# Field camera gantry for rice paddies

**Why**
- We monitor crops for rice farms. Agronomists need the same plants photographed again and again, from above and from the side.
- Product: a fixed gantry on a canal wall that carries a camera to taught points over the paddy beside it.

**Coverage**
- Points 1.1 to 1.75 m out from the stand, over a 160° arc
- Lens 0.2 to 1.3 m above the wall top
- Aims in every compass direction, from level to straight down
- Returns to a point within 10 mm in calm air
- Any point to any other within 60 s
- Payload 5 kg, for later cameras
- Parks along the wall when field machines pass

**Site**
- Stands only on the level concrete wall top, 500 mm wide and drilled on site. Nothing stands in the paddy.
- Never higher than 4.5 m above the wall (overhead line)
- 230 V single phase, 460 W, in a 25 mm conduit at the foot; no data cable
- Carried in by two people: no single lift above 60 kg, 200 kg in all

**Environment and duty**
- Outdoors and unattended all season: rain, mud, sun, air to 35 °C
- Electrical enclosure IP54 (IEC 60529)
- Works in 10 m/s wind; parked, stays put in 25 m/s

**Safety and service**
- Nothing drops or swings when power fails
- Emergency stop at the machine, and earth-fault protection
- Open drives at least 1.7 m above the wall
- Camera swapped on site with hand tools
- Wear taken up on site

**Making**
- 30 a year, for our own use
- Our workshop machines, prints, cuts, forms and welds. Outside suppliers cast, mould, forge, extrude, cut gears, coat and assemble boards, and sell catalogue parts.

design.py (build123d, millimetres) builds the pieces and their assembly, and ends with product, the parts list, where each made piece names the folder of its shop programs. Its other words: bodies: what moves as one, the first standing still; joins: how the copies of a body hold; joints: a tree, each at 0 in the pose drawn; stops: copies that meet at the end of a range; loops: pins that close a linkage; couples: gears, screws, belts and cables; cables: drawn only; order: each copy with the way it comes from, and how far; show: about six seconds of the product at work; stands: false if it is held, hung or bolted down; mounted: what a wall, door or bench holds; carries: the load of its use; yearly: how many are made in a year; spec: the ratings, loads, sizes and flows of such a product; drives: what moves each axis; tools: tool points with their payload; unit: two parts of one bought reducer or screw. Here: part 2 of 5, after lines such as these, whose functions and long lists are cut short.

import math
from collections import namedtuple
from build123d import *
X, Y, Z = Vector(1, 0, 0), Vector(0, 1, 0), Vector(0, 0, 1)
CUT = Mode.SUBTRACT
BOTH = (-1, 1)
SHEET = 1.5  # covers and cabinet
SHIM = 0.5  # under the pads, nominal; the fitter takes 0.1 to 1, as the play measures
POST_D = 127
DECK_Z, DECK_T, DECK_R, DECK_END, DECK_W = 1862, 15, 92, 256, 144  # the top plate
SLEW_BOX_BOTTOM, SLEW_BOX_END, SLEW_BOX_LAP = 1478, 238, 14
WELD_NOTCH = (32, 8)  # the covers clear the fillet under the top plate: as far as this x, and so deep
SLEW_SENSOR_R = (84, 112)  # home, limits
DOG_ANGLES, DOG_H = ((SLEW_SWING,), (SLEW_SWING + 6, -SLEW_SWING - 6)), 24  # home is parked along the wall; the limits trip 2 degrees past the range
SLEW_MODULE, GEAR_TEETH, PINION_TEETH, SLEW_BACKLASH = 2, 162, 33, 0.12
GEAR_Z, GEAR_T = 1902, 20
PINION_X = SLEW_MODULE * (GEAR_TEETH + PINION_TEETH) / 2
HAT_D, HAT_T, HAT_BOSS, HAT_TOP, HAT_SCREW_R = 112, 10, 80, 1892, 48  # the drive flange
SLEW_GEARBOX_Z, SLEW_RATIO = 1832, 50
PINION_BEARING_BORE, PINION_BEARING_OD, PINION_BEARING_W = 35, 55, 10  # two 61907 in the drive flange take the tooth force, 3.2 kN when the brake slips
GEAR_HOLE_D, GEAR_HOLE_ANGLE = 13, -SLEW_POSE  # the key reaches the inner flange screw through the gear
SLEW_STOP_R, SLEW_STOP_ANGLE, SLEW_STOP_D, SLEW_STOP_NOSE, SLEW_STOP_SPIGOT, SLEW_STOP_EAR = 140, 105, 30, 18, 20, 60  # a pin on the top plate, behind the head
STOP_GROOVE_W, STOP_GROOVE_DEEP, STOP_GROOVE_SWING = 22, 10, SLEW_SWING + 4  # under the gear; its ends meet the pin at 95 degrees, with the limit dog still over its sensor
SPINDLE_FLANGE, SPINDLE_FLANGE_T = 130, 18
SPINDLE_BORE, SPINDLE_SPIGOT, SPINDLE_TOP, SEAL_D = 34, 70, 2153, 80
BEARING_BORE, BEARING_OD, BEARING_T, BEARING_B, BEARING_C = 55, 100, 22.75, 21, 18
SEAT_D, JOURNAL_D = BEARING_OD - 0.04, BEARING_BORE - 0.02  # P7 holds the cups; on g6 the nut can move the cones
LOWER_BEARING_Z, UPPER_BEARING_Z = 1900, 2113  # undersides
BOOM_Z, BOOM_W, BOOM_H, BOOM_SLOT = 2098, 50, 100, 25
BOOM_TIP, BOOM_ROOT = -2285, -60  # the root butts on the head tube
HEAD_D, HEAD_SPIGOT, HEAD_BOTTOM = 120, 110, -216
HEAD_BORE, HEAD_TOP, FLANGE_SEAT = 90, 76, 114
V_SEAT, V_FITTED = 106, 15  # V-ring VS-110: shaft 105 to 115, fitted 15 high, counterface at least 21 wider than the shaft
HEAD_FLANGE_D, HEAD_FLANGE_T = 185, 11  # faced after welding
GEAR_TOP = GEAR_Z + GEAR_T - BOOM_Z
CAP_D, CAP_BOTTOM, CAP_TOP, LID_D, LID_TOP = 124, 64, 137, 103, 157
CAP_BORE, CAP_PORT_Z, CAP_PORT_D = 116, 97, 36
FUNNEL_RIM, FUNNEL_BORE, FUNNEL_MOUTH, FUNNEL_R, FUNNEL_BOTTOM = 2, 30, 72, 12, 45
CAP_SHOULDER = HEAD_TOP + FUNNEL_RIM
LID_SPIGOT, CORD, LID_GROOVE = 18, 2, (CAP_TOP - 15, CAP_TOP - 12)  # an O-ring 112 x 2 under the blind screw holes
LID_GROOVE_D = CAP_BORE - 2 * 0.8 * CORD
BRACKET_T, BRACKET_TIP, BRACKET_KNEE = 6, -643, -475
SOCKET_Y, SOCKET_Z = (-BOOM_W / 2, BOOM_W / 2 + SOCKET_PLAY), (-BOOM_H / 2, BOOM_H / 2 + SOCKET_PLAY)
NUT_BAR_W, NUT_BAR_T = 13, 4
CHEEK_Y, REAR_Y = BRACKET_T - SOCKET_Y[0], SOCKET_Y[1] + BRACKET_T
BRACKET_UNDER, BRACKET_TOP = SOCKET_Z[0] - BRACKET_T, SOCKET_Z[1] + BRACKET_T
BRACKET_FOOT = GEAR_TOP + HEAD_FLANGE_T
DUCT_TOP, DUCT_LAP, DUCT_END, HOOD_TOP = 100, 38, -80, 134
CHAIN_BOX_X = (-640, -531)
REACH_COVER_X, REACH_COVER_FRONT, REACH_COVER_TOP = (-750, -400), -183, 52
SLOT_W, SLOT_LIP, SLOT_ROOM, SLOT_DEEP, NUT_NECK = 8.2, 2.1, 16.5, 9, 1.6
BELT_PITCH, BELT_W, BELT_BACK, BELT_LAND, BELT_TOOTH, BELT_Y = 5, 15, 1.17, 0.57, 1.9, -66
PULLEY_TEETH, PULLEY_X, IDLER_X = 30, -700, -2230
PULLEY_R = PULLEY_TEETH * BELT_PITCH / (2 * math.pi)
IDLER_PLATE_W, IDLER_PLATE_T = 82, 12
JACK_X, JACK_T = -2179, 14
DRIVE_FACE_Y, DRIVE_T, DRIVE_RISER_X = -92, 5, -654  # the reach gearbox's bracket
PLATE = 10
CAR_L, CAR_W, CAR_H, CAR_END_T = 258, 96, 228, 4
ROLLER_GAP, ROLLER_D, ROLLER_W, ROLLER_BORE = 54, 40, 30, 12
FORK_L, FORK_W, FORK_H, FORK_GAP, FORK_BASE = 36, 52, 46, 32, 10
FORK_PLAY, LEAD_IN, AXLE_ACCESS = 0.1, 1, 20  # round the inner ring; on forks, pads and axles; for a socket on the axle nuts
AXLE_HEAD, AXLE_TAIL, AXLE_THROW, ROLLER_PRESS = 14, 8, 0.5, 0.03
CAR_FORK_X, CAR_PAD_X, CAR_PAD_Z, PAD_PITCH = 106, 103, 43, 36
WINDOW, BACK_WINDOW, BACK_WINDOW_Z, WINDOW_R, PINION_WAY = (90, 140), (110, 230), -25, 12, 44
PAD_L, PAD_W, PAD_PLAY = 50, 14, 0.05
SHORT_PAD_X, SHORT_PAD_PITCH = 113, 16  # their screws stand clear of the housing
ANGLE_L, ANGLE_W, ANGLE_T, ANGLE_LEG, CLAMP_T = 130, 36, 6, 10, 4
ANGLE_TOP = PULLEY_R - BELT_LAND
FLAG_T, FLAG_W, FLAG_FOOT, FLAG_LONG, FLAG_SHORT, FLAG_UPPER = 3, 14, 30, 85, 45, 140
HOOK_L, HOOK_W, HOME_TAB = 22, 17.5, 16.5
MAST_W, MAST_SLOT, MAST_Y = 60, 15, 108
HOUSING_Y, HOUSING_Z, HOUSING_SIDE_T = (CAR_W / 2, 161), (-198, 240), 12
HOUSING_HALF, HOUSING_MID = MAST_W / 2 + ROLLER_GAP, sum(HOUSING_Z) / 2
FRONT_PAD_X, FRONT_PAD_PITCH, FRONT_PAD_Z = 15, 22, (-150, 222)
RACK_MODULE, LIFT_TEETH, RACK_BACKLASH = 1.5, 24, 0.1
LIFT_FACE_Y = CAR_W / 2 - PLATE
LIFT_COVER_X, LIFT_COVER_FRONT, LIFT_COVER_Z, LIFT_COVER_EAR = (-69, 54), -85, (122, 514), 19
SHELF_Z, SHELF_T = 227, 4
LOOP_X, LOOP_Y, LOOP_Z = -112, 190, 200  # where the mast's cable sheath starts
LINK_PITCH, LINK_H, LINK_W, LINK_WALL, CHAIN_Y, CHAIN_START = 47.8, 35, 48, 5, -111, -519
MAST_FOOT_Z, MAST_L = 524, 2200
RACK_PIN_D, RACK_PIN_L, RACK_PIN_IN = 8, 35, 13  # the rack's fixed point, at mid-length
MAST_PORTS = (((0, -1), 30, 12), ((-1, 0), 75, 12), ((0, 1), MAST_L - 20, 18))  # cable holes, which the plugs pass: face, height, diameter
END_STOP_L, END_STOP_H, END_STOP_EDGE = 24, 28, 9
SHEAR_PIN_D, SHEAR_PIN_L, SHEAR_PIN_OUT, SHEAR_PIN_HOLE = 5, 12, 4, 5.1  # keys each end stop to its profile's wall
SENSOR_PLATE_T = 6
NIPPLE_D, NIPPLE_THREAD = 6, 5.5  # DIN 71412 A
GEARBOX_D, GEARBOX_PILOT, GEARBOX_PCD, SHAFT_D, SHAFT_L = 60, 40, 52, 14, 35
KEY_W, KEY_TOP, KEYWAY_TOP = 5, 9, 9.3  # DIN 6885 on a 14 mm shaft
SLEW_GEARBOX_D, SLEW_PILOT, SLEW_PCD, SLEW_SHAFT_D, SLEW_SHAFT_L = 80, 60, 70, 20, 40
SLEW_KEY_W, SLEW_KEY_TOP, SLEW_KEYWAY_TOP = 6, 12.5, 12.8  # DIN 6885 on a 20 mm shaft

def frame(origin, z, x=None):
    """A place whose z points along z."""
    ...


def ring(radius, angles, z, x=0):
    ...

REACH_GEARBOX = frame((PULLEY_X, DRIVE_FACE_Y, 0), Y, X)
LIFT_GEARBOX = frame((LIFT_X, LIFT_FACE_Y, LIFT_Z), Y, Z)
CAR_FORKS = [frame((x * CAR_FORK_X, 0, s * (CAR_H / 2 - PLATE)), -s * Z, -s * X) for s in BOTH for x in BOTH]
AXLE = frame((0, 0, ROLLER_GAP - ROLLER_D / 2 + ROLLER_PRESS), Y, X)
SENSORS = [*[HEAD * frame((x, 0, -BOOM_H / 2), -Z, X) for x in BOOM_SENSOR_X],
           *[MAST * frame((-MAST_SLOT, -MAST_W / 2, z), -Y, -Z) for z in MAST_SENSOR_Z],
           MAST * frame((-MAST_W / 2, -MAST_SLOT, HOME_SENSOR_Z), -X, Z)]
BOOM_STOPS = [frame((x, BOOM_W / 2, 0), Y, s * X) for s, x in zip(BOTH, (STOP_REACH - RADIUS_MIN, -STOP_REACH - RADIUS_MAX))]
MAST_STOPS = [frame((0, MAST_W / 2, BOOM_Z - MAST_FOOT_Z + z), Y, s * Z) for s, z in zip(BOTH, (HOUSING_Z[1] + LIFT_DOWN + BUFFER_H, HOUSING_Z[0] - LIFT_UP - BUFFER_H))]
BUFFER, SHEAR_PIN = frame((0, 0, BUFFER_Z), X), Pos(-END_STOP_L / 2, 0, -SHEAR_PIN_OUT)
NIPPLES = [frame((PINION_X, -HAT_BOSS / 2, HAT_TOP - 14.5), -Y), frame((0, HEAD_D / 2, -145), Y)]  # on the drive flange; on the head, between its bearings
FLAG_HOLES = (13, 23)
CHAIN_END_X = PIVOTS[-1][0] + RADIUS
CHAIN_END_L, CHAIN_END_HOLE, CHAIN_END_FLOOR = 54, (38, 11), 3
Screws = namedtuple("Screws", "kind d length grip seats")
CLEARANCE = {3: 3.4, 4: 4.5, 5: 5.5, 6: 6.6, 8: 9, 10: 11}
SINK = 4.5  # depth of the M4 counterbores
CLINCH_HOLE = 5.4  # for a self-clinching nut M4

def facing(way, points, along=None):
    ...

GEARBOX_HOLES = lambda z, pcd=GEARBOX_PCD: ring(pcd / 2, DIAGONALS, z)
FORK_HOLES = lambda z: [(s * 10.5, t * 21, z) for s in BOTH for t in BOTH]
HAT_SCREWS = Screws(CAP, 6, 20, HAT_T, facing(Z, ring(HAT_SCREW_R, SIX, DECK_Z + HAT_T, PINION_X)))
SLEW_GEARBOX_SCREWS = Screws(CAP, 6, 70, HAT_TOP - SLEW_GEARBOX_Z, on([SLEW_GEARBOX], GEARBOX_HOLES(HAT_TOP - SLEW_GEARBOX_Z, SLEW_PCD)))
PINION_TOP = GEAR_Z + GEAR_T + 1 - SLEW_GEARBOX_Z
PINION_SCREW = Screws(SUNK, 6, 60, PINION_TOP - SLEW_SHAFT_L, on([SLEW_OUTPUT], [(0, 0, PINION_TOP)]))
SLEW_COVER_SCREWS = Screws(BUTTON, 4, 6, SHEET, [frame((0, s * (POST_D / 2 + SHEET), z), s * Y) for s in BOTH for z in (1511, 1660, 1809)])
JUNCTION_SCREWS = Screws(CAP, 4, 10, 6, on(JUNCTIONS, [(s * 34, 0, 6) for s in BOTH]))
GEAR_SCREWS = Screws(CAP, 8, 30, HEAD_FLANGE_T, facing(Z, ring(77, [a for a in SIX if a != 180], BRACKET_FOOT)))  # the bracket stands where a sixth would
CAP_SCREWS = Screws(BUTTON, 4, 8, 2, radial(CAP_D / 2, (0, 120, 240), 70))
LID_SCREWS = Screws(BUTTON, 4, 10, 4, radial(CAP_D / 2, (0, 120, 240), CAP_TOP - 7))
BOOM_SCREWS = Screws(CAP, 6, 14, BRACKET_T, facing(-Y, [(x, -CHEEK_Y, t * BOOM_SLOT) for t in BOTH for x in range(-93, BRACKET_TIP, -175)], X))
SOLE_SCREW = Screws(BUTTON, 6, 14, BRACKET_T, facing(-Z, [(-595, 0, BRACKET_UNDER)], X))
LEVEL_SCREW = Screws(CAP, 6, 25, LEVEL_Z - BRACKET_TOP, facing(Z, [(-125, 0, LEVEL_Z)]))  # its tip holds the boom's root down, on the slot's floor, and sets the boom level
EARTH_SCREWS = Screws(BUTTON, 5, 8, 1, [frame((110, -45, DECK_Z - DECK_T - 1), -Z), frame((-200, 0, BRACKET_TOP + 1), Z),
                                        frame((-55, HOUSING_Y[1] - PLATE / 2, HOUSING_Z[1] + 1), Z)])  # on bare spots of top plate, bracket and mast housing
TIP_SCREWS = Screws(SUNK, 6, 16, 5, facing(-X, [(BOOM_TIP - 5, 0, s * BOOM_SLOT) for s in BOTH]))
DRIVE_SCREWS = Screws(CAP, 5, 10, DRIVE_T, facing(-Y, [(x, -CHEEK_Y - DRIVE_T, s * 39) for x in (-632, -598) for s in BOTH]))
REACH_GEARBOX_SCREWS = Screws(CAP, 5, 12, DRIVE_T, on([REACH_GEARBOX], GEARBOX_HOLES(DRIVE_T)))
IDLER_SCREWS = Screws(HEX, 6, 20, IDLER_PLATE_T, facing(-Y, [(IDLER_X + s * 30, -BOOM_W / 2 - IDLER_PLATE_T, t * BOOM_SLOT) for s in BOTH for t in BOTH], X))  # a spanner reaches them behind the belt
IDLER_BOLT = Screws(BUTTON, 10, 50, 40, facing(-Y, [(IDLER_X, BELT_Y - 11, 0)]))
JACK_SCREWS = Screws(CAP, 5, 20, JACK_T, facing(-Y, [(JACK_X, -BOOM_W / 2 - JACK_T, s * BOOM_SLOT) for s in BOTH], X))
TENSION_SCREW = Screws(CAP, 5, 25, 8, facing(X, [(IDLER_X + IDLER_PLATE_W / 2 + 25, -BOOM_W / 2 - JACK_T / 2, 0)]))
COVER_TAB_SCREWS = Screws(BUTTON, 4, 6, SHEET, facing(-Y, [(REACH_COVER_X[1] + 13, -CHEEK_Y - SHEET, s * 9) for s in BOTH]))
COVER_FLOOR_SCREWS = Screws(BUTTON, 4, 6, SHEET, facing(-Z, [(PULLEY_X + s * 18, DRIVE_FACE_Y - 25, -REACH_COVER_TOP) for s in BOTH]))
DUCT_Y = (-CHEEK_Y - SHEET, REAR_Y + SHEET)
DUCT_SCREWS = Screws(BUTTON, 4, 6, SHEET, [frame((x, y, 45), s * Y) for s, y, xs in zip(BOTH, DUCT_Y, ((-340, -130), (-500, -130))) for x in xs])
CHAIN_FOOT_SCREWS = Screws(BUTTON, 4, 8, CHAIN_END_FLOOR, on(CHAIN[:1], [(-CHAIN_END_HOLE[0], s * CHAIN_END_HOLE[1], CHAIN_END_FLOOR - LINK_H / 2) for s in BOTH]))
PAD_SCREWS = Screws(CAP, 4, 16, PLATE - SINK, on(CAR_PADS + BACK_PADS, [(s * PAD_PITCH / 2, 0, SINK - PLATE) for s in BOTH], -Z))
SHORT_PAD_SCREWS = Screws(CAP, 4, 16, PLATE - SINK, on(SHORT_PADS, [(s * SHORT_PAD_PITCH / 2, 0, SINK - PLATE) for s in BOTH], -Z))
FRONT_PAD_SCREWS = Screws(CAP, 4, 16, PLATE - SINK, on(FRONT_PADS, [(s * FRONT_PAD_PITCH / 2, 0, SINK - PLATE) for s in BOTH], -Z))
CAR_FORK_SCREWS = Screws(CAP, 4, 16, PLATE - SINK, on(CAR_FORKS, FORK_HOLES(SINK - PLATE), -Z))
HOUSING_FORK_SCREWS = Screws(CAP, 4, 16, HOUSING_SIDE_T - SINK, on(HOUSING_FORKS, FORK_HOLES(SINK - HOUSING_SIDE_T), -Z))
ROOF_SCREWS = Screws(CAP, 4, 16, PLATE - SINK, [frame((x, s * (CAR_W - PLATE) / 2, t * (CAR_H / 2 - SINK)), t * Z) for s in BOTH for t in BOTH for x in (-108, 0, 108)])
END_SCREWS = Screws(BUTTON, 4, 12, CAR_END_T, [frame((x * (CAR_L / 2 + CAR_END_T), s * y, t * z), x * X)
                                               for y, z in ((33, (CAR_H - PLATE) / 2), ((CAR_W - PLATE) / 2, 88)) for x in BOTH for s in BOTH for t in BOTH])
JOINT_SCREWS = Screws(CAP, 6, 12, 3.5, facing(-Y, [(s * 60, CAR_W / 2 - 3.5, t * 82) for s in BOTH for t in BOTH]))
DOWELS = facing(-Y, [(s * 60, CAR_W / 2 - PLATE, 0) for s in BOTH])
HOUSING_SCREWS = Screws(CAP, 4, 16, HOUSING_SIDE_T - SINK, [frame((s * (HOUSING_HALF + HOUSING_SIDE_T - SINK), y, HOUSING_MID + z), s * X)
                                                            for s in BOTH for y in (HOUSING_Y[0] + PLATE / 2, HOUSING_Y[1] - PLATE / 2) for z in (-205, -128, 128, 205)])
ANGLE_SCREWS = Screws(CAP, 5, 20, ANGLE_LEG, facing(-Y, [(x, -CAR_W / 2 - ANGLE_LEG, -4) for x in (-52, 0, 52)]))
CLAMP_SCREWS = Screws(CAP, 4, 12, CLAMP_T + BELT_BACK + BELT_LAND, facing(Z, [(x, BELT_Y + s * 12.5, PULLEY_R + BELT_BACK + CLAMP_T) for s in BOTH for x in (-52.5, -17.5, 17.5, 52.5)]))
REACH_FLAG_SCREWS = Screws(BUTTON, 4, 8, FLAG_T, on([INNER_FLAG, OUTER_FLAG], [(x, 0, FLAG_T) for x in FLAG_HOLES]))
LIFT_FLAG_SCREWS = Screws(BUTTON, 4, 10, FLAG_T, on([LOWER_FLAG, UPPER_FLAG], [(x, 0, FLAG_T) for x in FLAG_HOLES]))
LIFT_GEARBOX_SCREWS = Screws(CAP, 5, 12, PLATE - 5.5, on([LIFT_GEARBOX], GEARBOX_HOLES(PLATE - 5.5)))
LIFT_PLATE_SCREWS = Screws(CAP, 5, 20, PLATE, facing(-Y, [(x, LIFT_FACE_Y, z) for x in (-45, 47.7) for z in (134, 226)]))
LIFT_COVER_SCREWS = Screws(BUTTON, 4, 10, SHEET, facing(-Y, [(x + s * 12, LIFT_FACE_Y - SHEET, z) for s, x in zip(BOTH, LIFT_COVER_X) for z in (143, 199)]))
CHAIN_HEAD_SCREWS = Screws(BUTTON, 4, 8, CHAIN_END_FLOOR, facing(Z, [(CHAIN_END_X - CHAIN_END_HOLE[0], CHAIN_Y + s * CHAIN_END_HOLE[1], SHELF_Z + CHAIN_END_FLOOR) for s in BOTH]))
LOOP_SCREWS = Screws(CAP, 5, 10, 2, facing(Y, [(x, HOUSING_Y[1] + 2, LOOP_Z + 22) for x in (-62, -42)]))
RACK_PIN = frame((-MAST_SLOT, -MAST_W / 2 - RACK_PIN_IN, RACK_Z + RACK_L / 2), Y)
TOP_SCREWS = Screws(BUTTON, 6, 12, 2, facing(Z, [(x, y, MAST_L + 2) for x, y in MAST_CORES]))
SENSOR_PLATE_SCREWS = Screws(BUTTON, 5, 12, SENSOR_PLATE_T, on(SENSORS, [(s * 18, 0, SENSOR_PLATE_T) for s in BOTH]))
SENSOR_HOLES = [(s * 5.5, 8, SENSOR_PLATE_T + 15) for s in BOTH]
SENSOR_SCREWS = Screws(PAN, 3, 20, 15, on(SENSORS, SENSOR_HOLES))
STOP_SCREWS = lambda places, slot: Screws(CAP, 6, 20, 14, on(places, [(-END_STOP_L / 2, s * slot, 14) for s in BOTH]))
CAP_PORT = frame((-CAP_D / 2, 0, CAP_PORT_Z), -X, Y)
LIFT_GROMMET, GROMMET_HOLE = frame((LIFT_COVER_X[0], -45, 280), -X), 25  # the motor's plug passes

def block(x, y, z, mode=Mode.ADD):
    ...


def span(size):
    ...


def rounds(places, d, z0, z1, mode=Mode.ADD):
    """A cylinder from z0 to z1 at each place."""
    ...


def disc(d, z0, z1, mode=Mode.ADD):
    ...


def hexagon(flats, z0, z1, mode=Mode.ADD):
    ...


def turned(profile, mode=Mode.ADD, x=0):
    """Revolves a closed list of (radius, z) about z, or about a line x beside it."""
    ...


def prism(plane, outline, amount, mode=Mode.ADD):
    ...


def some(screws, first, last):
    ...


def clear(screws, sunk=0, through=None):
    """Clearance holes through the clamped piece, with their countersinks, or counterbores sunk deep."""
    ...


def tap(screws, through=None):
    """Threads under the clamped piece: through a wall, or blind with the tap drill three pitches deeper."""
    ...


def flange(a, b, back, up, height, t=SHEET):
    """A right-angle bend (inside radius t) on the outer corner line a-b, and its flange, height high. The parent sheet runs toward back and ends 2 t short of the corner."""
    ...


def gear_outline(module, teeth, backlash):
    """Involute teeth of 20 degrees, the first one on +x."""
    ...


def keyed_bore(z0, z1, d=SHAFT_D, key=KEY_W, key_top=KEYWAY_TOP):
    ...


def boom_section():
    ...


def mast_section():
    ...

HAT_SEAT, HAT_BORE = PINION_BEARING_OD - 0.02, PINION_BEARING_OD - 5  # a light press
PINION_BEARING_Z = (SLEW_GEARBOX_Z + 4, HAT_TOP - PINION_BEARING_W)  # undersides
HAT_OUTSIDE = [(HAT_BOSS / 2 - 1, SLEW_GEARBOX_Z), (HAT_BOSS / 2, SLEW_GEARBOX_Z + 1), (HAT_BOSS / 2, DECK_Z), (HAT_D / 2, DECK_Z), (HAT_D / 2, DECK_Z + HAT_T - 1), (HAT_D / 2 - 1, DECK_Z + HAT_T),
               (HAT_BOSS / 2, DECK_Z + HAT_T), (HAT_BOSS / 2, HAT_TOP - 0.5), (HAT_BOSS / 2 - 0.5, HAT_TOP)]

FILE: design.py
HAT_INSIDE = [(SLEW_PILOT / 2 + 0.5, SLEW_GEARBOX_Z), (SLEW_PILOT / 2, SLEW_GEARBOX_Z + 0.5), (SLEW_PILOT / 2, PINION_BEARING_Z[0]), (HAT_SEAT / 2 + 0.5, PINION_BEARING_Z[0]),
              (HAT_SEAT / 2, PINION_BEARING_Z[0] + 0.5), (HAT_SEAT / 2, PINION_BEARING_Z[0] + PINION_BEARING_W), (HAT_BORE / 2, PINION_BEARING_Z[0] + PINION_BEARING_W),
              (HAT_BORE / 2, PINION_BEARING_Z[1]), (HAT_SEAT / 2, PINION_BEARING_Z[1]), (HAT_SEAT / 2, HAT_TOP - 0.5), (HAT_SEAT / 2 + 0.5, HAT_TOP)]


def make_drive_flange():
    """Carries the pinion in its bearings; the gearbox hangs from its barrel and passes only torque."""
    with BuildPart() as hat:
        turned(HAT_OUTSIDE + HAT_INSIDE[::-1])
        rounds([Pos(-PINION_X, 0) * seat for seat in HAT_SCREWS.seats], 7, 0, -HAT_T, CUT)  # wide, to set the backlash
        clear(SLEW_GEARBOX_SCREWS._replace(seats=facing(Z, GEARBOX_HOLES(HAT_TOP, SLEW_PCD))))
        rounds([Pos(-PINION_X, 0) * NIPPLES[0]], NIPPLE_D, 0, -HAT_BOSS / 2, CUT)
    return hat.part


# Pinions: origin on the gearbox's output face
SLEW_PINION_Z = (4, GEAR_Z - 1 - SLEW_GEARBOX_Z, PINION_TOP)  # the quill's end, teeth from, to
QUILL_D, QUILL_COLLAR, QUILL_BORE, QUILL_KEYED, WASHER_D = PINION_BEARING_BORE - 0.02, 42, 27, SLEW_SHAFT_L + 4, 32
QUILL_SHOULDER = HAT_TOP + 0.5 - SLEW_GEARBOX_Z
QUILL_OUTSIDE = [(QUILL_D / 2 - LEAD_IN, SLEW_PINION_Z[0]), (QUILL_D / 2, SLEW_PINION_Z[0] + LEAD_IN), (QUILL_D / 2, QUILL_SHOULDER), (QUILL_COLLAR / 2, QUILL_SHOULDER), (QUILL_COLLAR / 2, SLEW_PINION_Z[1])]
QUILL_INSIDE = [(QUILL_BORE / 2, QUILL_KEYED), (QUILL_BORE / 2, PINION_TOP - 4), (WASHER_D / 2 + 0.5, PINION_TOP - 4), (WASHER_D / 2 + 0.5, PINION_TOP)]
LIFT_PINION_Z, LIFT_PINION_HUB = (8, 21, 38), 30


def make_slew_pinion():
    end, low, high = SLEW_PINION_Z
    with BuildPart() as pinion:
        extrude(Pos(0, 0, low) * gear_outline(SLEW_MODULE, PINION_TEETH, SLEW_BACKLASH), amount=high - low, dir=Z)
        turned([(0, end), *QUILL_OUTSIDE, (0, low)])
        keyed_bore(end, QUILL_KEYED, SLEW_SHAFT_D, SLEW_KEY_W, SLEW_KEYWAY_TOP)
        turned([(0, QUILL_KEYED), *QUILL_INSIDE, (0, high)], CUT)
    return pinion.part


def make_pinion_washer():
    with BuildPart() as washer:
        disc(WASHER_D, -4, 0)
        clear(PINION_SCREW._replace(seats=[Location()]))
    return washer.part


def weld_notch():
    block((-SLEW_BOX_LAP, WELD_NOTCH[0]), span(2 * POST_D), (DECK_Z - DECK_T - WELD_NOTCH[1], DECK_Z), CUT)


def make_slew_cover():
    side, tall = POST_D / 2 + SHEET, (SLEW_BOX_BOTTOM, DECK_Z - DECK_T - 0.5)
    with BuildPart() as cover:
        block((-SLEW_BOX_LAP, SLEW_BOX_END - 2 * SHEET), (-side, SHEET - side), tall)
        flange(*[(SLEW_BOX_END, -side, z) for z in tall], -X, Y, 2 * side - SHEET)
        weld_notch()
        clear(some(SLEW_COVER_SCREWS, 0, 3))
    return cover.part


def make_slew_cover_back():
    side, floor = POST_D / 2 + SHEET, (30, SLEW_BOX_END - SHEET - 0.2)
    with BuildPart() as cover:
        block((-SLEW_BOX_LAP, SLEW_BOX_END), (side - SHEET, side), (SLEW_BOX_BOTTOM + 2 * SHEET, DECK_Z - DECK_T - 0.5))
        flange(*[(x, side, SLEW_BOX_BOTTOM) for x in floor], Z, -Y, 2 * side - SHEET)
        disc(POST_D + 3, SLEW_BOX_BOTTOM, SLEW_BOX_BOTTOM + SHEET, CUT)  # the gap round the post drains the box
        weld_notch()
        clear(some(SLEW_COVER_SCREWS, 3, 6))
    return cover.part


# The head

LOWER_SEAT, UPPER_SEAT = LOWER_BEARING_Z + BEARING_T - BOOM_Z, UPPER_BEARING_Z - BOOM_Z  # shoulders for the outer rings
V_SHOULDER, SPIGOT_D = DECK_Z + SPINDLE_FLANGE_T + V_FITTED - BOOM_Z, HEAD_SPIGOT - 0.06
HEAD_OUTSIDE = [(V_SEAT / 2 - 1, HEAD_BOTTOM), (V_SEAT / 2, HEAD_BOTTOM + 1), (V_SEAT / 2, V_SHOULDER), (SPIGOT_D / 2 - 0.5, V_SHOULDER), (SPIGOT_D / 2, V_SHOULDER + 0.5), (SPIGOT_D / 2, GEAR_TOP),
                (FLANGE_SEAT / 2, GEAR_TOP), (FLANGE_SEAT / 2, BRACKET_FOOT), (HEAD_D / 2, BRACKET_FOOT), (HEAD_D / 2, HEAD_TOP - 0.5), (HEAD_D / 2 - 0.5, HEAD_TOP)]
HEAD_INSIDE = [(BEARING_OD / 2 + 1, HEAD_BOTTOM), (SEAT_D / 2, HEAD_BOTTOM + 2), (SEAT_D / 2, LOWER_SEAT), (HEAD_BORE / 2, LOWER_SEAT),
               (HEAD_BORE / 2, UPPER_SEAT), (SEAT_D / 2, UPPER_SEAT), (SEAT_D / 2, HEAD_TOP - 2), (BEARING_OD / 2 + 1, HEAD_TOP)]


def make_head_tube():
    with BuildPart() as tube:
        turned(HEAD_OUTSIDE + HEAD_INSIDE[::-1])
        tap(CAP_SCREWS, through=(HEAD_D - BEARING_OD) / 2)
        rounds(NIPPLES[1:], NIPPLE_D, 0, -HEAD_D / 2, CUT)
    return tube.part


def make_head_flange():
    with BuildPart() as ring_:
        disc(HEAD_FLANGE_D, GEAR_TOP, BRACKET_FOOT)
        disc(FLANGE_SEAT + 0.4, GEAR_TOP, BRACKET_FOOT, CUT)
        clear(GEAR_SCREWS)
    return ring_.part


DOGS = [frame(p, -Z) for r, angles in zip(SLEW_SENSOR_R, DOG_ANGLES) for p in ring(r, angles, GEAR_TOP - GEAR_T)]


def make_slew_gear():
    with BuildPart() as gear:
        extrude(Pos(0, 0, GEAR_TOP - GEAR_T) * gear_outline(SLEW_MODULE, GEAR_TEETH, SLEW_BACKLASH), amount=GEAR_T, dir=Z)
        disc(HEAD_SPIGOT, GEAR_TOP - GEAR_T, GEAR_TOP, CUT)
        tap(GEAR_SCREWS, through=GEAR_T)
        tap(Screws(None, 6, 10, 0, DOGS))
        rounds([Pos(*ring(PINION_X - HAT_SCREW_R, [GEAR_HOLE_ANGLE], GEAR_TOP))], GEAR_HOLE_D, 0, -GEAR_T, CUT)
        with BuildSketch(Plane.XY.offset(GEAR_TOP - GEAR_T)):
            with BuildLine(mode=Mode.PRIVATE):
                middle = CenterArc((0, 0), SLEW_STOP_R, SLEW_STOP_ANGLE - STOP_GROOVE_SWING, 2 * STOP_GROOVE_SWING)
            SlotArc(middle, STOP_GROOVE_W)
        extrude(amount=STOP_GROOVE_DEEP, dir=Z, mode=CUT)
    return gear.part


BRACKET_HEEL = -HEAD_FLANGE_D / 2 + 2  # where the bracket's underside meets the flange


def cheek(inner, outer):
    root = -math.sqrt((HEAD_D / 2) ** 2 - inner**2)
    outline = [(root, BRACKET_TOP), (BRACKET_TIP, BRACKET_TOP), (BRACKET_TIP, BRACKET_UNDER - 2), (BRACKET_KNEE, BRACKET_UNDER - 2), (BRACKET_HEEL - 6, BRACKET_FOOT), (root, BRACKET_FOOT)]
    prism(Plane.XZ.offset(-max(inner, outer)), outline, BRACKET_T)


def make_front_cheek():
    with BuildPart() as plate:
        cheek(SOCKET_Y[0], -CHEEK_Y)
        clear(BOOM_SCREWS)
        for screws in (DRIVE_SCREWS, COVER_TAB_SCREWS, some(DUCT_SCREWS, 0, 2), some(JUNCTION_SCREWS, 2, 4)):
            tap(screws, through=BRACKET_T)
    return plate.part


def make_rear_cheek():
    with BuildPart() as plate:
        cheek(SOCKET_Y[1], REAR_Y)
        tap(some(DUCT_SCREWS, 2, 4), through=BRACKET_T)
    return plate.part


def make_bracket_roof():
    with BuildPart() as roof:
        block((BRACKET_TIP, -55), SOCKET_Y, (SOCKET_Z[1], BRACKET_TOP))
        disc(HEAD_D + 0.4, SOCKET_Z[1], BRACKET_TOP, CUT)
        tap(LEVEL_SCREW, through=BRACKET_T)
        tap(some(EARTH_SCREWS, 1, 2), through=BRACKET_T)
    return roof.part


def make_bracket_sole():
    slope = math.atan2(BRACKET_UNDER - 2 - BRACKET_FOOT, BRACKET_HEEL - 6 - BRACKET_KNEE)
    end = Vector(BRACKET_HEEL - 2, BRACKET_UNDER - (BRACKET_HEEL - 2 - BRACKET_KNEE) * math.tan(slope))
    inner, outer = Vector(BRACKET_KNEE, BRACKET_UNDER), Vector(BRACKET_KNEE + BRACKET_T * math.tan(slope / 2), SOCKET_Z[0])
    with BuildPart() as sole:
        with BuildSketch(Plane.XZ.offset(-SOCKET_Y[1])) as side:
            Polygon((BRACKET_TIP, BRACKET_UNDER), inner, end, end + Vector(math.sin(slope), math.cos(slope)) * BRACKET_T, outer, (BRACKET_TIP, SOCKET_Z[0]), align=None)
            fillet(side.vertices().sort_by_distance(inner)[0], 10)
            fillet(side.vertices().sort_by_distance(outer)[0], 10 + BRACKET_T)
        extrude(amount=SOCKET_Y[1] - SOCKET_Y[0], dir=-Y)
        clear(SOLE_SCREW)
    return sole.part


def make_nut_bar():
    """Lies in a front slot of the boom. With its end flush with the bracket's mouth, its threads stand under the cheek's holes."""
    with BuildPart() as bar:
        block((BRACKET_TIP, BOOM_ROOT - 15), (SLOT_LIP - BOOM_W / 2, SLOT_LIP + NUT_BAR_T - BOOM_W / 2), span(NUT_BAR_W))
        rounds([Pos(0, 0, BOOM_SLOT) * seat for seat in BOOM_SCREWS.seats[:4]], BOOM_SCREWS.d, 0, -BOOM_SCREWS.length, CUT)
    return bar.part


CAP_OUTSIDE = [(CAP_D / 2, CAP_BOTTOM), (CAP_D / 2, CAP_TOP)]
CAP_INSIDE = [(HEAD_D / 2 + 0.7, CAP_BOTTOM), (HEAD_D / 2 + 0.2, CAP_BOTTOM + 0.5), (HEAD_D / 2 + 0.2, CAP_SHOULDER), (CAP_BORE / 2, CAP_SHOULDER), (CAP_BORE / 2, CAP_TOP - 2), (CAP_BORE / 2 + 0.7, CAP_TOP)]
LID_OUTSIDE = [(CAP_BORE / 2 - 1, CAP_TOP - LID_SPIGOT), (CAP_BORE / 2 - 0.1, CAP_TOP - LID_SPIGOT + 1), (CAP_BORE / 2 - 0.1, CAP_TOP), (CAP_D / 2 - 1, CAP_TOP), (CAP_D / 2 - 1, CAP_TOP + 2),
               (LID_D / 2, CAP_TOP + 2), (LID_D / 2, LID_TOP - 2), (LID_D / 2 - 2, LID_TOP)]
LID_INSIDE = [(45, CAP_TOP - LID_SPIGOT), (45, LID_TOP - 5)]


def make_head_cap():
    with BuildPart() as cap:
        turned(CAP_OUTSIDE + CAP_INSIDE[::-1])
        rounds([CAP_PORT], CAP_PORT_D, 0, -CAP_D / 2, CUT)
        clear(CAP_SCREWS)
        clear(LID_SCREWS)
    return cap.part


def make_head_lid():
    with BuildPart() as lid:
        turned([*LID_OUTSIDE, (0, LID_TOP), (0, LID_INSIDE[-1][1]), *LID_INSIDE[::-1]])
        turned([(LID_GROOVE_D / 2, LID_GROOVE[0]), (CAP_D / 2, LID_GROOVE[0]), (CAP_D / 2, LID_GROOVE[1]), (LID_GROOVE_D / 2, LID_GROOVE[1])], CUT)
        tap(LID_SCREWS)
    return lid.part


FUNNEL_SPOUT, FUNNEL_PILOT = SPINDLE_BORE - 1, BEARING_OD - 1
FUNNEL_OUTSIDE = [(FUNNEL_SPOUT / 2 - 0.5, FUNNEL_BOTTOM), (FUNNEL_SPOUT / 2, FUNNEL_BOTTOM + 0.5), (FUNNEL_SPOUT / 2, FUNNEL_MOUTH - 14), (FUNNEL_PILOT / 2, HEAD_TOP - 6), (FUNNEL_PILOT / 2, HEAD_TOP),
                  (HEAD_D / 2, HEAD_TOP), (HEAD_D / 2, CAP_SHOULDER)]
FUNNEL_DISH = [(CAP_BORE / 2 - 2, CAP_SHOULDER), (FUNNEL_BORE / 2 + FUNNEL_R, FUNNEL_MOUTH)]
FUNNEL_THROAT = (FUNNEL_BORE / 2, FUNNEL_MOUTH - FUNNEL_R)


def make_funnel():
    """Roofs the bearings and drains the cap down the spindle and the post. It turns with the head, so that the cables lie still on its rounded mouth."""
    with BuildPart() as funnel:
        with BuildSketch(Plane.XZ):
            with BuildLine():
                Polyline(FUNNEL_THROAT, (FUNNEL_BORE / 2, FUNNEL_BOTTOM), *FUNNEL_OUTSIDE, *FUNNEL_DISH)
                RadiusArc(FUNNEL_THROAT, FUNNEL_DISH[-1], FUNNEL_R)
            make_face()
        revolve(axis=Axis.Z)
    return funnel.part


DUCT_FLAT = (DUCT_Y[0] + 2 * SHEET, DUCT_Y[1] - 2 * SHEET)  # between the bends


def make_duct():
    with BuildPart() as duct:
        block((CHAIN_BOX_X[1], DUCT_END), DUCT_FLAT, (DUCT_TOP - SHEET, DUCT_TOP))
        for s, y in zip(BOTH, DUCT_Y):
            flange(*[(x, y, DUCT_TOP) for x in (CHAIN_BOX_X[1], DUCT_END)], -s * Y, -Z, DUCT_TOP - DUCT_LAP)
        clear(DUCT_SCREWS)
    return duct.part


def make_duct_hood():
    """Closes the duct against the cap, over the cap's cable port."""
    reach = -math.sqrt((CAP_D / 2 + 0.5) ** 2 - DUCT_FLAT[0] ** 2) - 0.5
    with BuildPart() as hood:
        block((DUCT_END, reach), DUCT_FLAT, (HOOD_TOP - SHEET, HOOD_TOP))
        for s, y in zip(BOTH, DUCT_Y):
            flange(*[(x, y, HOOD_TOP) for x in (DUCT_END, reach)], -s * Y, -Z, HOOD_TOP - BRACKET_TOP - 1)
        flange(*[(DUCT_END - 2 * SHEET, y - s, HOOD_TOP) for s, y in zip(BOTH, DUCT_FLAT)], X, -Z, HOOD_TOP - DUCT_TOP)
        disc(CAP_D + 1, HOOD_TOP - SHEET, HOOD_TOP, CUT)
    return hood.part


def make_chain_box():
    """The cables turn in here, from the duct into the chain."""
    (x0, x1), front, r = CHAIN_BOX_X, CHAIN_Y - LINK_W / 2 - 3, 2 * SHEET
    with BuildPart() as box:
        block((x0 + r, x1), (front + r, DUCT_FLAT[1]), (DUCT_TOP - SHEET, DUCT_TOP))
        flange(*[(x, front, DUCT_TOP) for x in (x0 + r, x1)], Y, -Z, DUCT_TOP - REACH_COVER_TOP - 0.5)
        flange(*[(x, DUCT_Y[1], DUCT_TOP) for x in (x0 + r, x1)], -Y, -Z, DUCT_TOP - DUCT_LAP)
        flange(*[(x0, y, DUCT_TOP) for y in (front + r + 1, DUCT_FLAT[1] - 1)], X, -Z, DUCT_TOP - BRACKET_TOP - 0.5)
    return box.part


# The boom and the reach drive


def make_boom():
    with BuildPart() as boom:
        extrude(Plane.YZ.offset(BOOM_TIP) * boom_section(), amount=BOOM_ROOT - BOOM_TIP, dir=X)
        tap(TIP_SCREWS)
        rounds([place * SHEAR_PIN for place in BOOM_STOPS], SHEAR_PIN_HOLE, 0, SHEAR_PIN_L, CUT)
    return boom.part


def make_boom_cap():
    with BuildPart() as cap:
        with BuildSketch(Plane.YZ.offset(BOOM_TIP)):
            RectangleRounded(BOOM_W, BOOM_H, 2)
        extrude(amount=-TIP_SCREWS.grip)
        clear(TIP_SCREWS)
    return cap.part


def make_drive_bracket():
    t, r, tall, floor = DRIVE_T, 2 * DRIVE_T, (-REACH_COVER_TOP + SHEET + 2 * DRIVE_T, 46), -REACH_COVER_TOP + SHEET
    with BuildPart() as bracket:
        block((PULLEY_X - 36, DRIVE_RISER_X + t - r), (DRIVE_FACE_Y, DRIVE_FACE_Y + t), tall)
        flange(*[(DRIVE_RISER_X + t, DRIVE_FACE_Y, z) for z in tall], -X, Y, -CHEEK_Y - r - DRIVE_FACE_Y, t)
        flange(*[(DRIVE_RISER_X, -CHEEK_Y, z) for z in tall], -Y, X, 68, t)
        block((DRIVE_RISER_X + 3 * r / 2, DRIVE_RISER_X + 68), (-CHEEK_Y - t, -CHEEK_Y), span(2 * tall[1]))
        flange(*[(PULLEY_X + s * 28, DRIVE_FACE_Y + t, floor) for s in BOTH], Z, -Y, 40, t)  # carries the cover
        rounds([REACH_GEARBOX], GEARBOX_PILOT + 0.3, 0, t, CUT)
        rounds([seat for seat in BOOM_SCREWS.seats if seat.position.X < -600], 12, 0, t, CUT)  # room for the boom screws' heads
        clear(REACH_GEARBOX_SCREWS)
        clear(DRIVE_SCREWS)
        tap(COVER_FLOOR_SCREWS, through=t)
    return bracket.part


REACH_PORT = frame((-590, -62, REACH_COVER_TOP), Z)


def make_reach_cover():
    (x0, x1), front, top, r, rear = REACH_COVER_X, REACH_COVER_FRONT, REACH_COVER_TOP, 2 * SHEET, -CHEEK_Y - 2 * SHEET
    with BuildPart() as cover:
        block((x0, x1 - r), (front, front + SHEET), (-top, top - r))
        flange(*[(x, front, top) for x in (x0, x1 - r)], -Z, Y, rear - front)
        flange(*[(x1, front, z) for z in (-top, top - r - 1)], -X, Y, rear - front)
        flange(*[(x1 - SHEET, -CHEEK_Y, s * 18) for s in BOTH], -Y, X, 22)
        clear(COVER_TAB_SCREWS)
        rounds(CHAIN_FOOT_SCREWS.seats, CLINCH_HOLE, 0, -CHAIN_END_FLOOR - SHEET, CUT)
        rounds([REACH_PORT], GROMMET_HOLE, 0, -SHEET, CUT)
    return cover.part


def make_reach_cover_floor():
    with BuildPart() as floor:
        block((REACH_COVER_X[0], REACH_COVER_X[1] - 2 * SHEET), (REACH_COVER_FRONT + SHEET, -CHEEK_Y - 2 * SHEET), (-REACH_COVER_TOP, SHEET - REACH_COVER_TOP))
        clear(COVER_FLOOR_SCREWS)
    return floor.part


def make_idler_plate():
    with BuildPart() as plate:
        with BuildSketch(Plane.XZ.offset(BOOM_W / 2)):
            with Locations((IDLER_X, 0)):
                RectangleRounded(IDLER_PLATE_W, IDLER_PLATE_W, 4)
        extrude(amount=IDLER_PLATE_T)
        clear(IDLER_SCREWS)
        tap(IDLER_BOLT, through=IDLER_PLATE_T)
    return plate.part


SPACER_L, SPACER_D, SPACER_BORE = IDLER_BOLT.grip - 22, 22, 10.5
SPACER_OUTSIDE = [(SPACER_D / 2, 0), (SPACER_D / 2, SPACER_L - 5), (7.5, SPACER_L - 1.5), (7.5, SPACER_L)]  # its nose bears on the inner ring only


def make_idler_spacer():
    with BuildPart() as spacer:
        turned([(SPACER_BORE / 2, 0), *SPACER_OUTSIDE, (SPACER_BORE / 2, SPACER_L)])
    return spacer.part


def make_jack_block():
    with BuildPart() as jack:
        block((JACK_X - JACK_T / 2, JACK_X + JACK_T / 2), (-BOOM_W / 2 - JACK_T, -BOOM_W / 2), span(76))
        clear(JACK_SCREWS)
        tap(TENSION_SCREW, through=JACK_T)
    return jack.part


def end_stop(slot):
    """Holds a buffer square to the travel; a pin, not friction, takes the blow."""
    block((-END_STOP_L, 0), span(2 * (slot + END_STOP_EDGE)), (0, END_STOP_H))
    screws = STOP_SCREWS([Location()], slot)
    clear(screws, sunk=END_STOP_H - screws.grip)
    rounds([BUFFER], 6, 0, -END_STOP_L, CUT)
    rounds([SHEAR_PIN], SHEAR_PIN_D, 0, SHEAR_PIN_L + 1, CUT)


def make_boom_stop():
    with BuildPart() as stop:
        end_stop(BOOM_SLOT)
    return stop.part


def make_mast_stop():
    with BuildPart() as stop:
        end_stop(MAST_SLOT)
    return stop.part


def make_sensor_plate():
    with BuildPart() as plate:
        with BuildSketch():
            RectangleRounded(52, 30, 3)
        extrude(amount=SENSOR_PLATE_T)
        clear(SENSOR_PLATE_SCREWS._replace(seats=[SENSORS[0].inverse() * seat for seat in SENSOR_PLATE_SCREWS.seats[:2]]))
        tap(SENSOR_SCREWS._replace(seats=facing(Z, SENSOR_HOLES)), through=SENSOR_PLATE_T)
    return plate.part

# The carriage


def window(y, size, z=0):
    """A lightening window through a plate that stands across y."""
    with BuildSketch(Plane.XZ.offset(-y)) as opening:
        with Locations((0, z)):
            RectangleRounded(*size, WINDOW_R)
    extrude(opening.sketch, amount=2 * PLATE, both=True, mode=CUT)


def dowel_holes():
    rounds(DOWELS, 5, 0, -2 * PLATE, CUT)


def make_carriage_front():
    with BuildPart() as plate:
        block(span(CAR_L), (-CAR_W / 2, PLATE - CAR_W / 2), span(CAR_H - 2 * PLATE))
        clear(some(PAD_SCREWS, 0, 8), sunk=SINK)
        tap(some(ROOF_SCREWS, 0, 6))
        tap(some(END_SCREWS, 8, 16))
        tap(ANGLE_SCREWS, through=PLATE)
    return plate.part


def make_carriage_back():
    with BuildPart() as plate:
        block(span(CAR_L), (CAR_W / 2 - PLATE, CAR_W / 2), span(CAR_H - 2 * PLATE))
        window(CAR_W / 2, WINDOW)
        clear(SHORT_PAD_SCREWS, sunk=SINK)
        clear(JOINT_SCREWS, sunk=PLATE - JOINT_SCREWS.grip)
        tap(some(ROOF_SCREWS, 6, 12))
        tap(some(END_SCREWS, 8, 16))
        rounds([fork * AXLE for fork in CAR_FORKS], AXLE_ACCESS, 0, CAR_W, CUT)
        dowel_holes()
    return plate.part


def make_carriage_roof():
    """Top and bottom plate alike."""
    with BuildPart() as plate:
        block(span(CAR_L), span(CAR_W), (CAR_H / 2 - PLATE, CAR_H / 2))
        clear(ROOF_SCREWS, sunk=SINK)
        clear(CAR_FORK_SCREWS, sunk=SINK)
        tap(some(END_SCREWS, 0, 8))
    return plate.part


def carriage_end(side):
    with BuildSketch(Plane.YZ.offset(side * CAR_L / 2)) as outline:
        RectangleRounded(CAR_W, CAR_H, 1)
        RectangleRounded(BOOM_W + 4, BOOM_H + 4, 2, mode=CUT)
    extrude(outline.sketch, amount=side * CAR_END_T)
    clear(END_SCREWS)
    tap(REACH_FLAG_SCREWS, through=CAR_END_T)


def make_inner_end():
    with BuildPart() as plate:
        carriage_end(1)
    return plate.part


def make_outer_end():
    with BuildPart() as plate:
        carriage_end(-1)
    return plate.part


def make_fork():
    with BuildPart() as fork:
        block(span(FORK_L), span(FORK_W), (0, FORK_H))
        block(span(FORK_L), span(FORK_GAP + FORK_PLAY), (FORK_BASE, FORK_H), CUT)
        chamfer(fork.edges().filter_by(Axis.X).group_by(Axis.Z)[-1].sort_by(Axis.Y)[1:3], LEAD_IN)
        rounds([AXLE], AXLE_HEAD, -FORK_W / 2, 0, CUT)
        rounds([AXLE], AXLE_TAIL, 0, FORK_W / 2, CUT)
        tap(CAR_FORK_SCREWS._replace(seats=facing(-Z, FORK_HOLES(SINK - PLATE))))
    return fork.part


AXLE_PLAY, AXLE_ENDS, AXLE_TOMMY, AXLE_COLLAR = 0.04, (-FORK_W / 2 - 9, FORK_W / 2 + 9), 3, 18
AXLE_SOCKET, AXLE_SOCKET_DEEP = 4, 5
AXLE_TOMMIES = [frame((0, 0, AXLE_ENDS[0] + 4), way) for way in (X, Y)]
JOURNAL, AXLE_THREAD = (-FORK_GAP / 2 - 0.5, FORK_GAP / 2 - 1), FORK_W / 2 - 3
JOURNAL_R = ROLLER_BORE / 2 - 0.01
AXLE_JOURNAL = [(JOURNAL_R + 2, JOURNAL[0] - 2), (JOURNAL_R, JOURNAL[0]), (JOURNAL_R, JOURNAL[1] - LEAD_IN), (JOURNAL_R - LEAD_IN, JOURNAL[1])]  # off centre, with a lead-in to each step


def make_roller_axle():
    """Backed off while the profile goes in, turned until the roller bears, then locked by its nut, which draws the cheeks onto the inner ring.
    A tommy bar turns it in the open housing; in the carriage, a key in its tail, through the back plate."""
    head, tail = (AXLE_HEAD - AXLE_PLAY) / 2, (AXLE_TAIL - AXLE_PLAY) / 2
    with BuildPart() as axle:
        turned([(0, AXLE_ENDS[0]), (AXLE_COLLAR / 2, AXLE_ENDS[0]), (AXLE_COLLAR / 2, -FORK_W / 2), (head, -FORK_W / 2), (head, JOURNAL[1]), (tail, JOURNAL[1]), (tail, AXLE_THREAD - 1),
                (AXLE_TAIL / 2, AXLE_THREAD), (AXLE_TAIL / 2, AXLE_ENDS[1] - 0.8), (AXLE_TAIL / 2 - 0.8, AXLE_ENDS[1]), (0, AXLE_ENDS[1])])
        turned([*AXLE_JOURNAL, (AXLE_JOURNAL[0][0], JOURNAL[1])], CUT, AXLE_THROW)
        rounds(AXLE_TOMMIES, AXLE_TOMMY, *span(AXLE_COLLAR), CUT)
        disc(AXLE_SOCKET, AXLE_ENDS[1] - AXLE_SOCKET_DEEP - 2, AXLE_ENDS[1], CUT)
        hexagon(AXLE_SOCKET, AXLE_ENDS[1] - AXLE_SOCKET_DEEP, AXLE_ENDS[1], CUT)
    return axle.part


def pad(length, pitch, height):
    block(span(length), span(PAD_W), (0, height - PAD_PLAY))
    chamfer(edges().group_by(Axis.Z)[-1], LEAD_IN)
    rounds([Pos(s * pitch / 2, 0) for s in BOTH], 4, 0, height, CUT)


PAD_H = (CAR_W - BOOM_W) / 2 - PLATE


def make_pad():
    with BuildPart() as slider:
        pad(PAD_L, PAD_PITCH, PAD_H - SHIM)
    return slider.part


def make_pad_shim():
    """Sets the play of boom and mast between their pads, and takes up wear; it pulls out sideways when the pad's screws are slack."""
    with BuildPart() as sheet:
        with BuildSketch():
            RectangleRounded(PAD_L, PAD_W, 1)
            with Locations(*[(s * PAD_PITCH / 2, PAD_W / 2) for s in BOTH]):
                SlotCenterToCenter(PAD_W, CLEARANCE[PAD_SCREWS.d], rotation=90, mode=CUT)
        extrude(amount=SHIM)
    return sheet.part


def make_short_pad():
    with BuildPart() as slider:
        pad(SHORT_PAD_PITCH + 14, SHORT_PAD_PITCH, PAD_H)
    return slider.part


def make_front_pad():
    """Stands beside the rack."""
    with BuildPart() as slider:
        pad(FRONT_PAD_PITCH + 12, FRONT_PAD_PITCH, MAST_Y - MAST_W / 2 - HOUSING_Y[0] - PLATE)
    return slider.part


GROOVES, GROOVE_W, GROOVE_DEEP = [k * BELT_PITCH for k in range(-13, 14)], 3, 2  # they take the belt's teeth


def make_belt_angle():
    with BuildPart() as angle:
        block(span(ANGLE_L), (-CAR_W / 2 - ANGLE_LEG, -CAR_W / 2), (ANGLE_TOP - ANGLE_W, ANGLE_TOP))
        block(span(ANGLE_L), (-CAR_W / 2 - ANGLE_W, -CAR_W / 2), (ANGLE_TOP - ANGLE_T, ANGLE_TOP))
        with BuildSketch(Plane.XY.offset(ANGLE_TOP)):
            with Locations(*[(x, BELT_Y) for x in GROOVES]):
                SlotCenterToCenter(BELT_W + 1, GROOVE_W, rotation=90)
        extrude(amount=-GROOVE_DEEP, mode=CUT)
        clear(ANGLE_SCREWS)
        tap(some(CLAMP_SCREWS, 0, 4), through=ANGLE_T)
        tap(some(CLAMP_SCREWS, 4, 8))
    return angle.part


def make_belt_clamp():
    with BuildPart() as clamp:
        with BuildSketch(Plane.XY.offset(PULLEY_R + BELT_BACK)):
            with Locations((0, BELT_Y)):
                RectangleRounded(ANGLE_L, ANGLE_W - 0.6, 1)
        extrude(amount=CLAMP_T)
        clear(CLAMP_SCREWS)
    return clamp.part


def flag(length, hook):
    block((2 * FLAG_T, FLAG_FOOT), span(FLAG_W), (0, FLAG_T))
    flange((0, -FLAG_W / 2, 0), (0, FLAG_W / 2, 0), X, Z, length, FLAG_T)
    block((0, FLAG_T), (0, hook), (length - HOOK_L, length))
    rounds([Pos(x, 0) for x in FLAG_HOLES], CLEARANCE[4], 0, FLAG_T, CUT)


def make_flag():
    with BuildPart() as part:
        flag(FLAG_LONG, -HOOK_W)
    return part.part


def make_upper_flag():
    with BuildPart() as part:
        flag(FLAG_UPPER, -HOOK_W)
    return part.part


def make_lower_flag():
    """Its hook trips the upper limit, and the tab the home sensor."""
    with BuildPart() as part:
        flag(FLAG_LONG, HOOK_W - 2 * FLAG_T)
        flange(*[(0, HOOK_W, z) for z in (FLAG_LONG - HOOK_L, FLAG_LONG)], -Y, X, HOME_TAB, FLAG_T)
    return part.part


def make_short_flag():
    with BuildPart() as part:
        flag(FLAG_SHORT, HOOK_W)
    return part.part


# The mast housing and the lift drive


def make_housing_front():
    with BuildPart() as plate:
        block(span(2 * HOUSING_HALF), (HOUSING_Y[0], HOUSING_Y[0] + PLATE), HOUSING_Z)
        window(HOUSING_Y[0], WINDOW)
        rounds([LIFT_GEARBOX], PINION_WAY, 0, 2 * PLATE, CUT)
        clear(FRONT_PAD_SCREWS, sunk=SINK)
        tap(JOINT_SCREWS, through=PLATE)
        tap(LIFT_PLATE_SCREWS, through=PLATE)
        tap(HOUSING_SCREWS)
        tap(LIFT_FLAG_SCREWS)
        dowel_holes()
    return plate.part


def make_housing_back():
    with BuildPart() as plate:
        block(span(2 * HOUSING_HALF), (HOUSING_Y[1] - PLATE, HOUSING_Y[1]), HOUSING_Z)
        window(HOUSING_Y[1], BACK_WINDOW, BACK_WINDOW_Z)
        clear(some(PAD_SCREWS, 8, 12), sunk=SINK)
        tap(HOUSING_SCREWS)
        tap(LOOP_SCREWS, through=PLATE)
        tap(some(EARTH_SCREWS, 2, 3))
        tap(some(JUNCTION_SCREWS, 4, 6), through=PLATE)
    return plate.part


def make_housing_side():
    with BuildPart() as plate:
        block((HOUSING_HALF, HOUSING_HALF + HOUSING_SIDE_T), HOUSING_Y, HOUSING_Z)
        clear(HOUSING_SCREWS, sunk=SINK)
        clear(HOUSING_FORK_SCREWS, sunk=SINK)
    return plate.part


def make_lift_plate():
    with BuildPart() as plate:
        block((LIFT_COVER_X[0] - LIFT_COVER_EAR, LIFT_COVER_X[1] + LIFT_COVER_EAR), (LIFT_FACE_Y, CAR_W / 2), (LIFT_COVER_Z[0], HOUSING_Z[1]))
        rounds([LIFT_GEARBOX], GEARBOX_PILOT + 0.1, 0, PLATE, CUT)
        clear(LIFT_GEARBOX_SCREWS, sunk=PLATE - LIFT_GEARBOX_SCREWS.grip)
        rounds(LIFT_PLATE_SCREWS.seats, 6.2, 0, -PLATE, CUT)  # wide, to set the backlash
        tap(LIFT_COVER_SCREWS, through=PLATE)
    return plate.part


PINION_SET_SCREW = frame((KEY_TOP + 5, 0, sum(LIFT_PINION_Z[:2]) / 2), X)  # bears on the key


def make_lift_pinion():
    hub, low, high = LIFT_PINION_Z
    with BuildPart() as pinion:
        extrude(Pos(0, 0, low) * gear_outline(RACK_MODULE, LIFT_TEETH, RACK_BACKLASH), amount=high - low, dir=Z)
        disc(LIFT_PINION_HUB, hub, low)
        keyed_bore(hub, high)
        rounds([PINION_SET_SCREW], 4, -6, 3, CUT)
    return pinion.part


def make_lift_cover():
    (x0, x1), front, tall, r = LIFT_COVER_X, LIFT_COVER_FRONT, LIFT_COVER_Z, 2 * SHEET
    with BuildPart() as cover:
        block((x0 + r, x1 - r), (front, front + SHEET), tall)
        for s, x in zip(BOTH, LIFT_COVER_X):
            flange(*[(x, front, z) for z in tall], -s * X, Y, LIFT_FACE_Y - r - front)
            flange(*[(x - s * SHEET, LIFT_FACE_Y, z) for z in (tall[0] + 6, SHELF_Z - 12)], -Y, s * X, LIFT_COVER_EAR + SHEET)
        clear(LIFT_COVER_SCREWS)
        rounds([LIFT_GROMMET], GROMMET_HOLE, 0, -SHEET, CUT)
    return cover.part


def make_lift_cover_back():
    (x0, x1), top, back = (LIFT_COVER_X[0] + SHEET, LIFT_COVER_X[1] - SHEET), LIFT_COVER_Z[1], LIFT_FACE_Y - 2 * SHEET
    with BuildPart() as cover:
        block((x0, x1), (back - SHEET, back), (HOUSING_Z[1] - 4, top - 2 * SHEET))
        flange(*[(x, back, top) for x in (x0, x1)], -Z, -Y, back - LIFT_COVER_FRONT - 2 * SHEET)
        block((x0 + SHEET, x1 - SHEET), (LIFT_COVER_FRONT + SHEET, LIFT_COVER_FRONT + 2 * SHEET), (top - SHEET, top))  # the roof reaches the front between its bends
    return cover.part


def make_chain_shelf():
    (x0, _), front, lip = LIFT_COVER_X, LIFT_COVER_FRONT, round(CHAIN_END_X) - 6
    with BuildPart() as shelf:
        prism(Plane.XY.offset(SHELF_Z - SHELF_T), [(-116, -142), (lip, -142), (lip, front), (x0, front), (x0, -15), (-116, -15)], SHELF_T)
        tap(CHAIN_HEAD_SCREWS, through=SHELF_T)
    return shelf.part


def make_loop_bracket():
    t, back = 2, HOUSING_Y[1]
    with BuildPart() as bracket:
        block((LOOP_X - 22, -32), (back + 2 * t, LOOP_Y + 22), (LOOP_Z, LOOP_Z + t))
        flange(*[(x, back, LOOP_Z) for x in (-HOUSING_HALF, -32)], Y, Z, 32, t)
        rounds([Pos(LOOP_X, LOOP_Y, LOOP_Z)], 25.2, 0, t, CUT)
        clear(LOOP_SCREWS)
    return bracket.part


# The mast


def make_mast():
    with BuildPart() as mast:
        extrude(mast_section(), amount=MAST_L, dir=Z)
        tap(TOP_SCREWS)
        for (x, y), z, d in MAST_PORTS:
            rounds([frame((0, 0, z), (x, y, 0))], d, 12, MAST_W, CUT)
        rounds([RACK_PIN], RACK_PIN_D, 0, RACK_PIN_L, CUT)
        rounds([place * SHEAR_PIN for place in MAST_STOPS], SHEAR_PIN_HOLE, -2, SHEAR_PIN_L, CUT)
    return mast.part
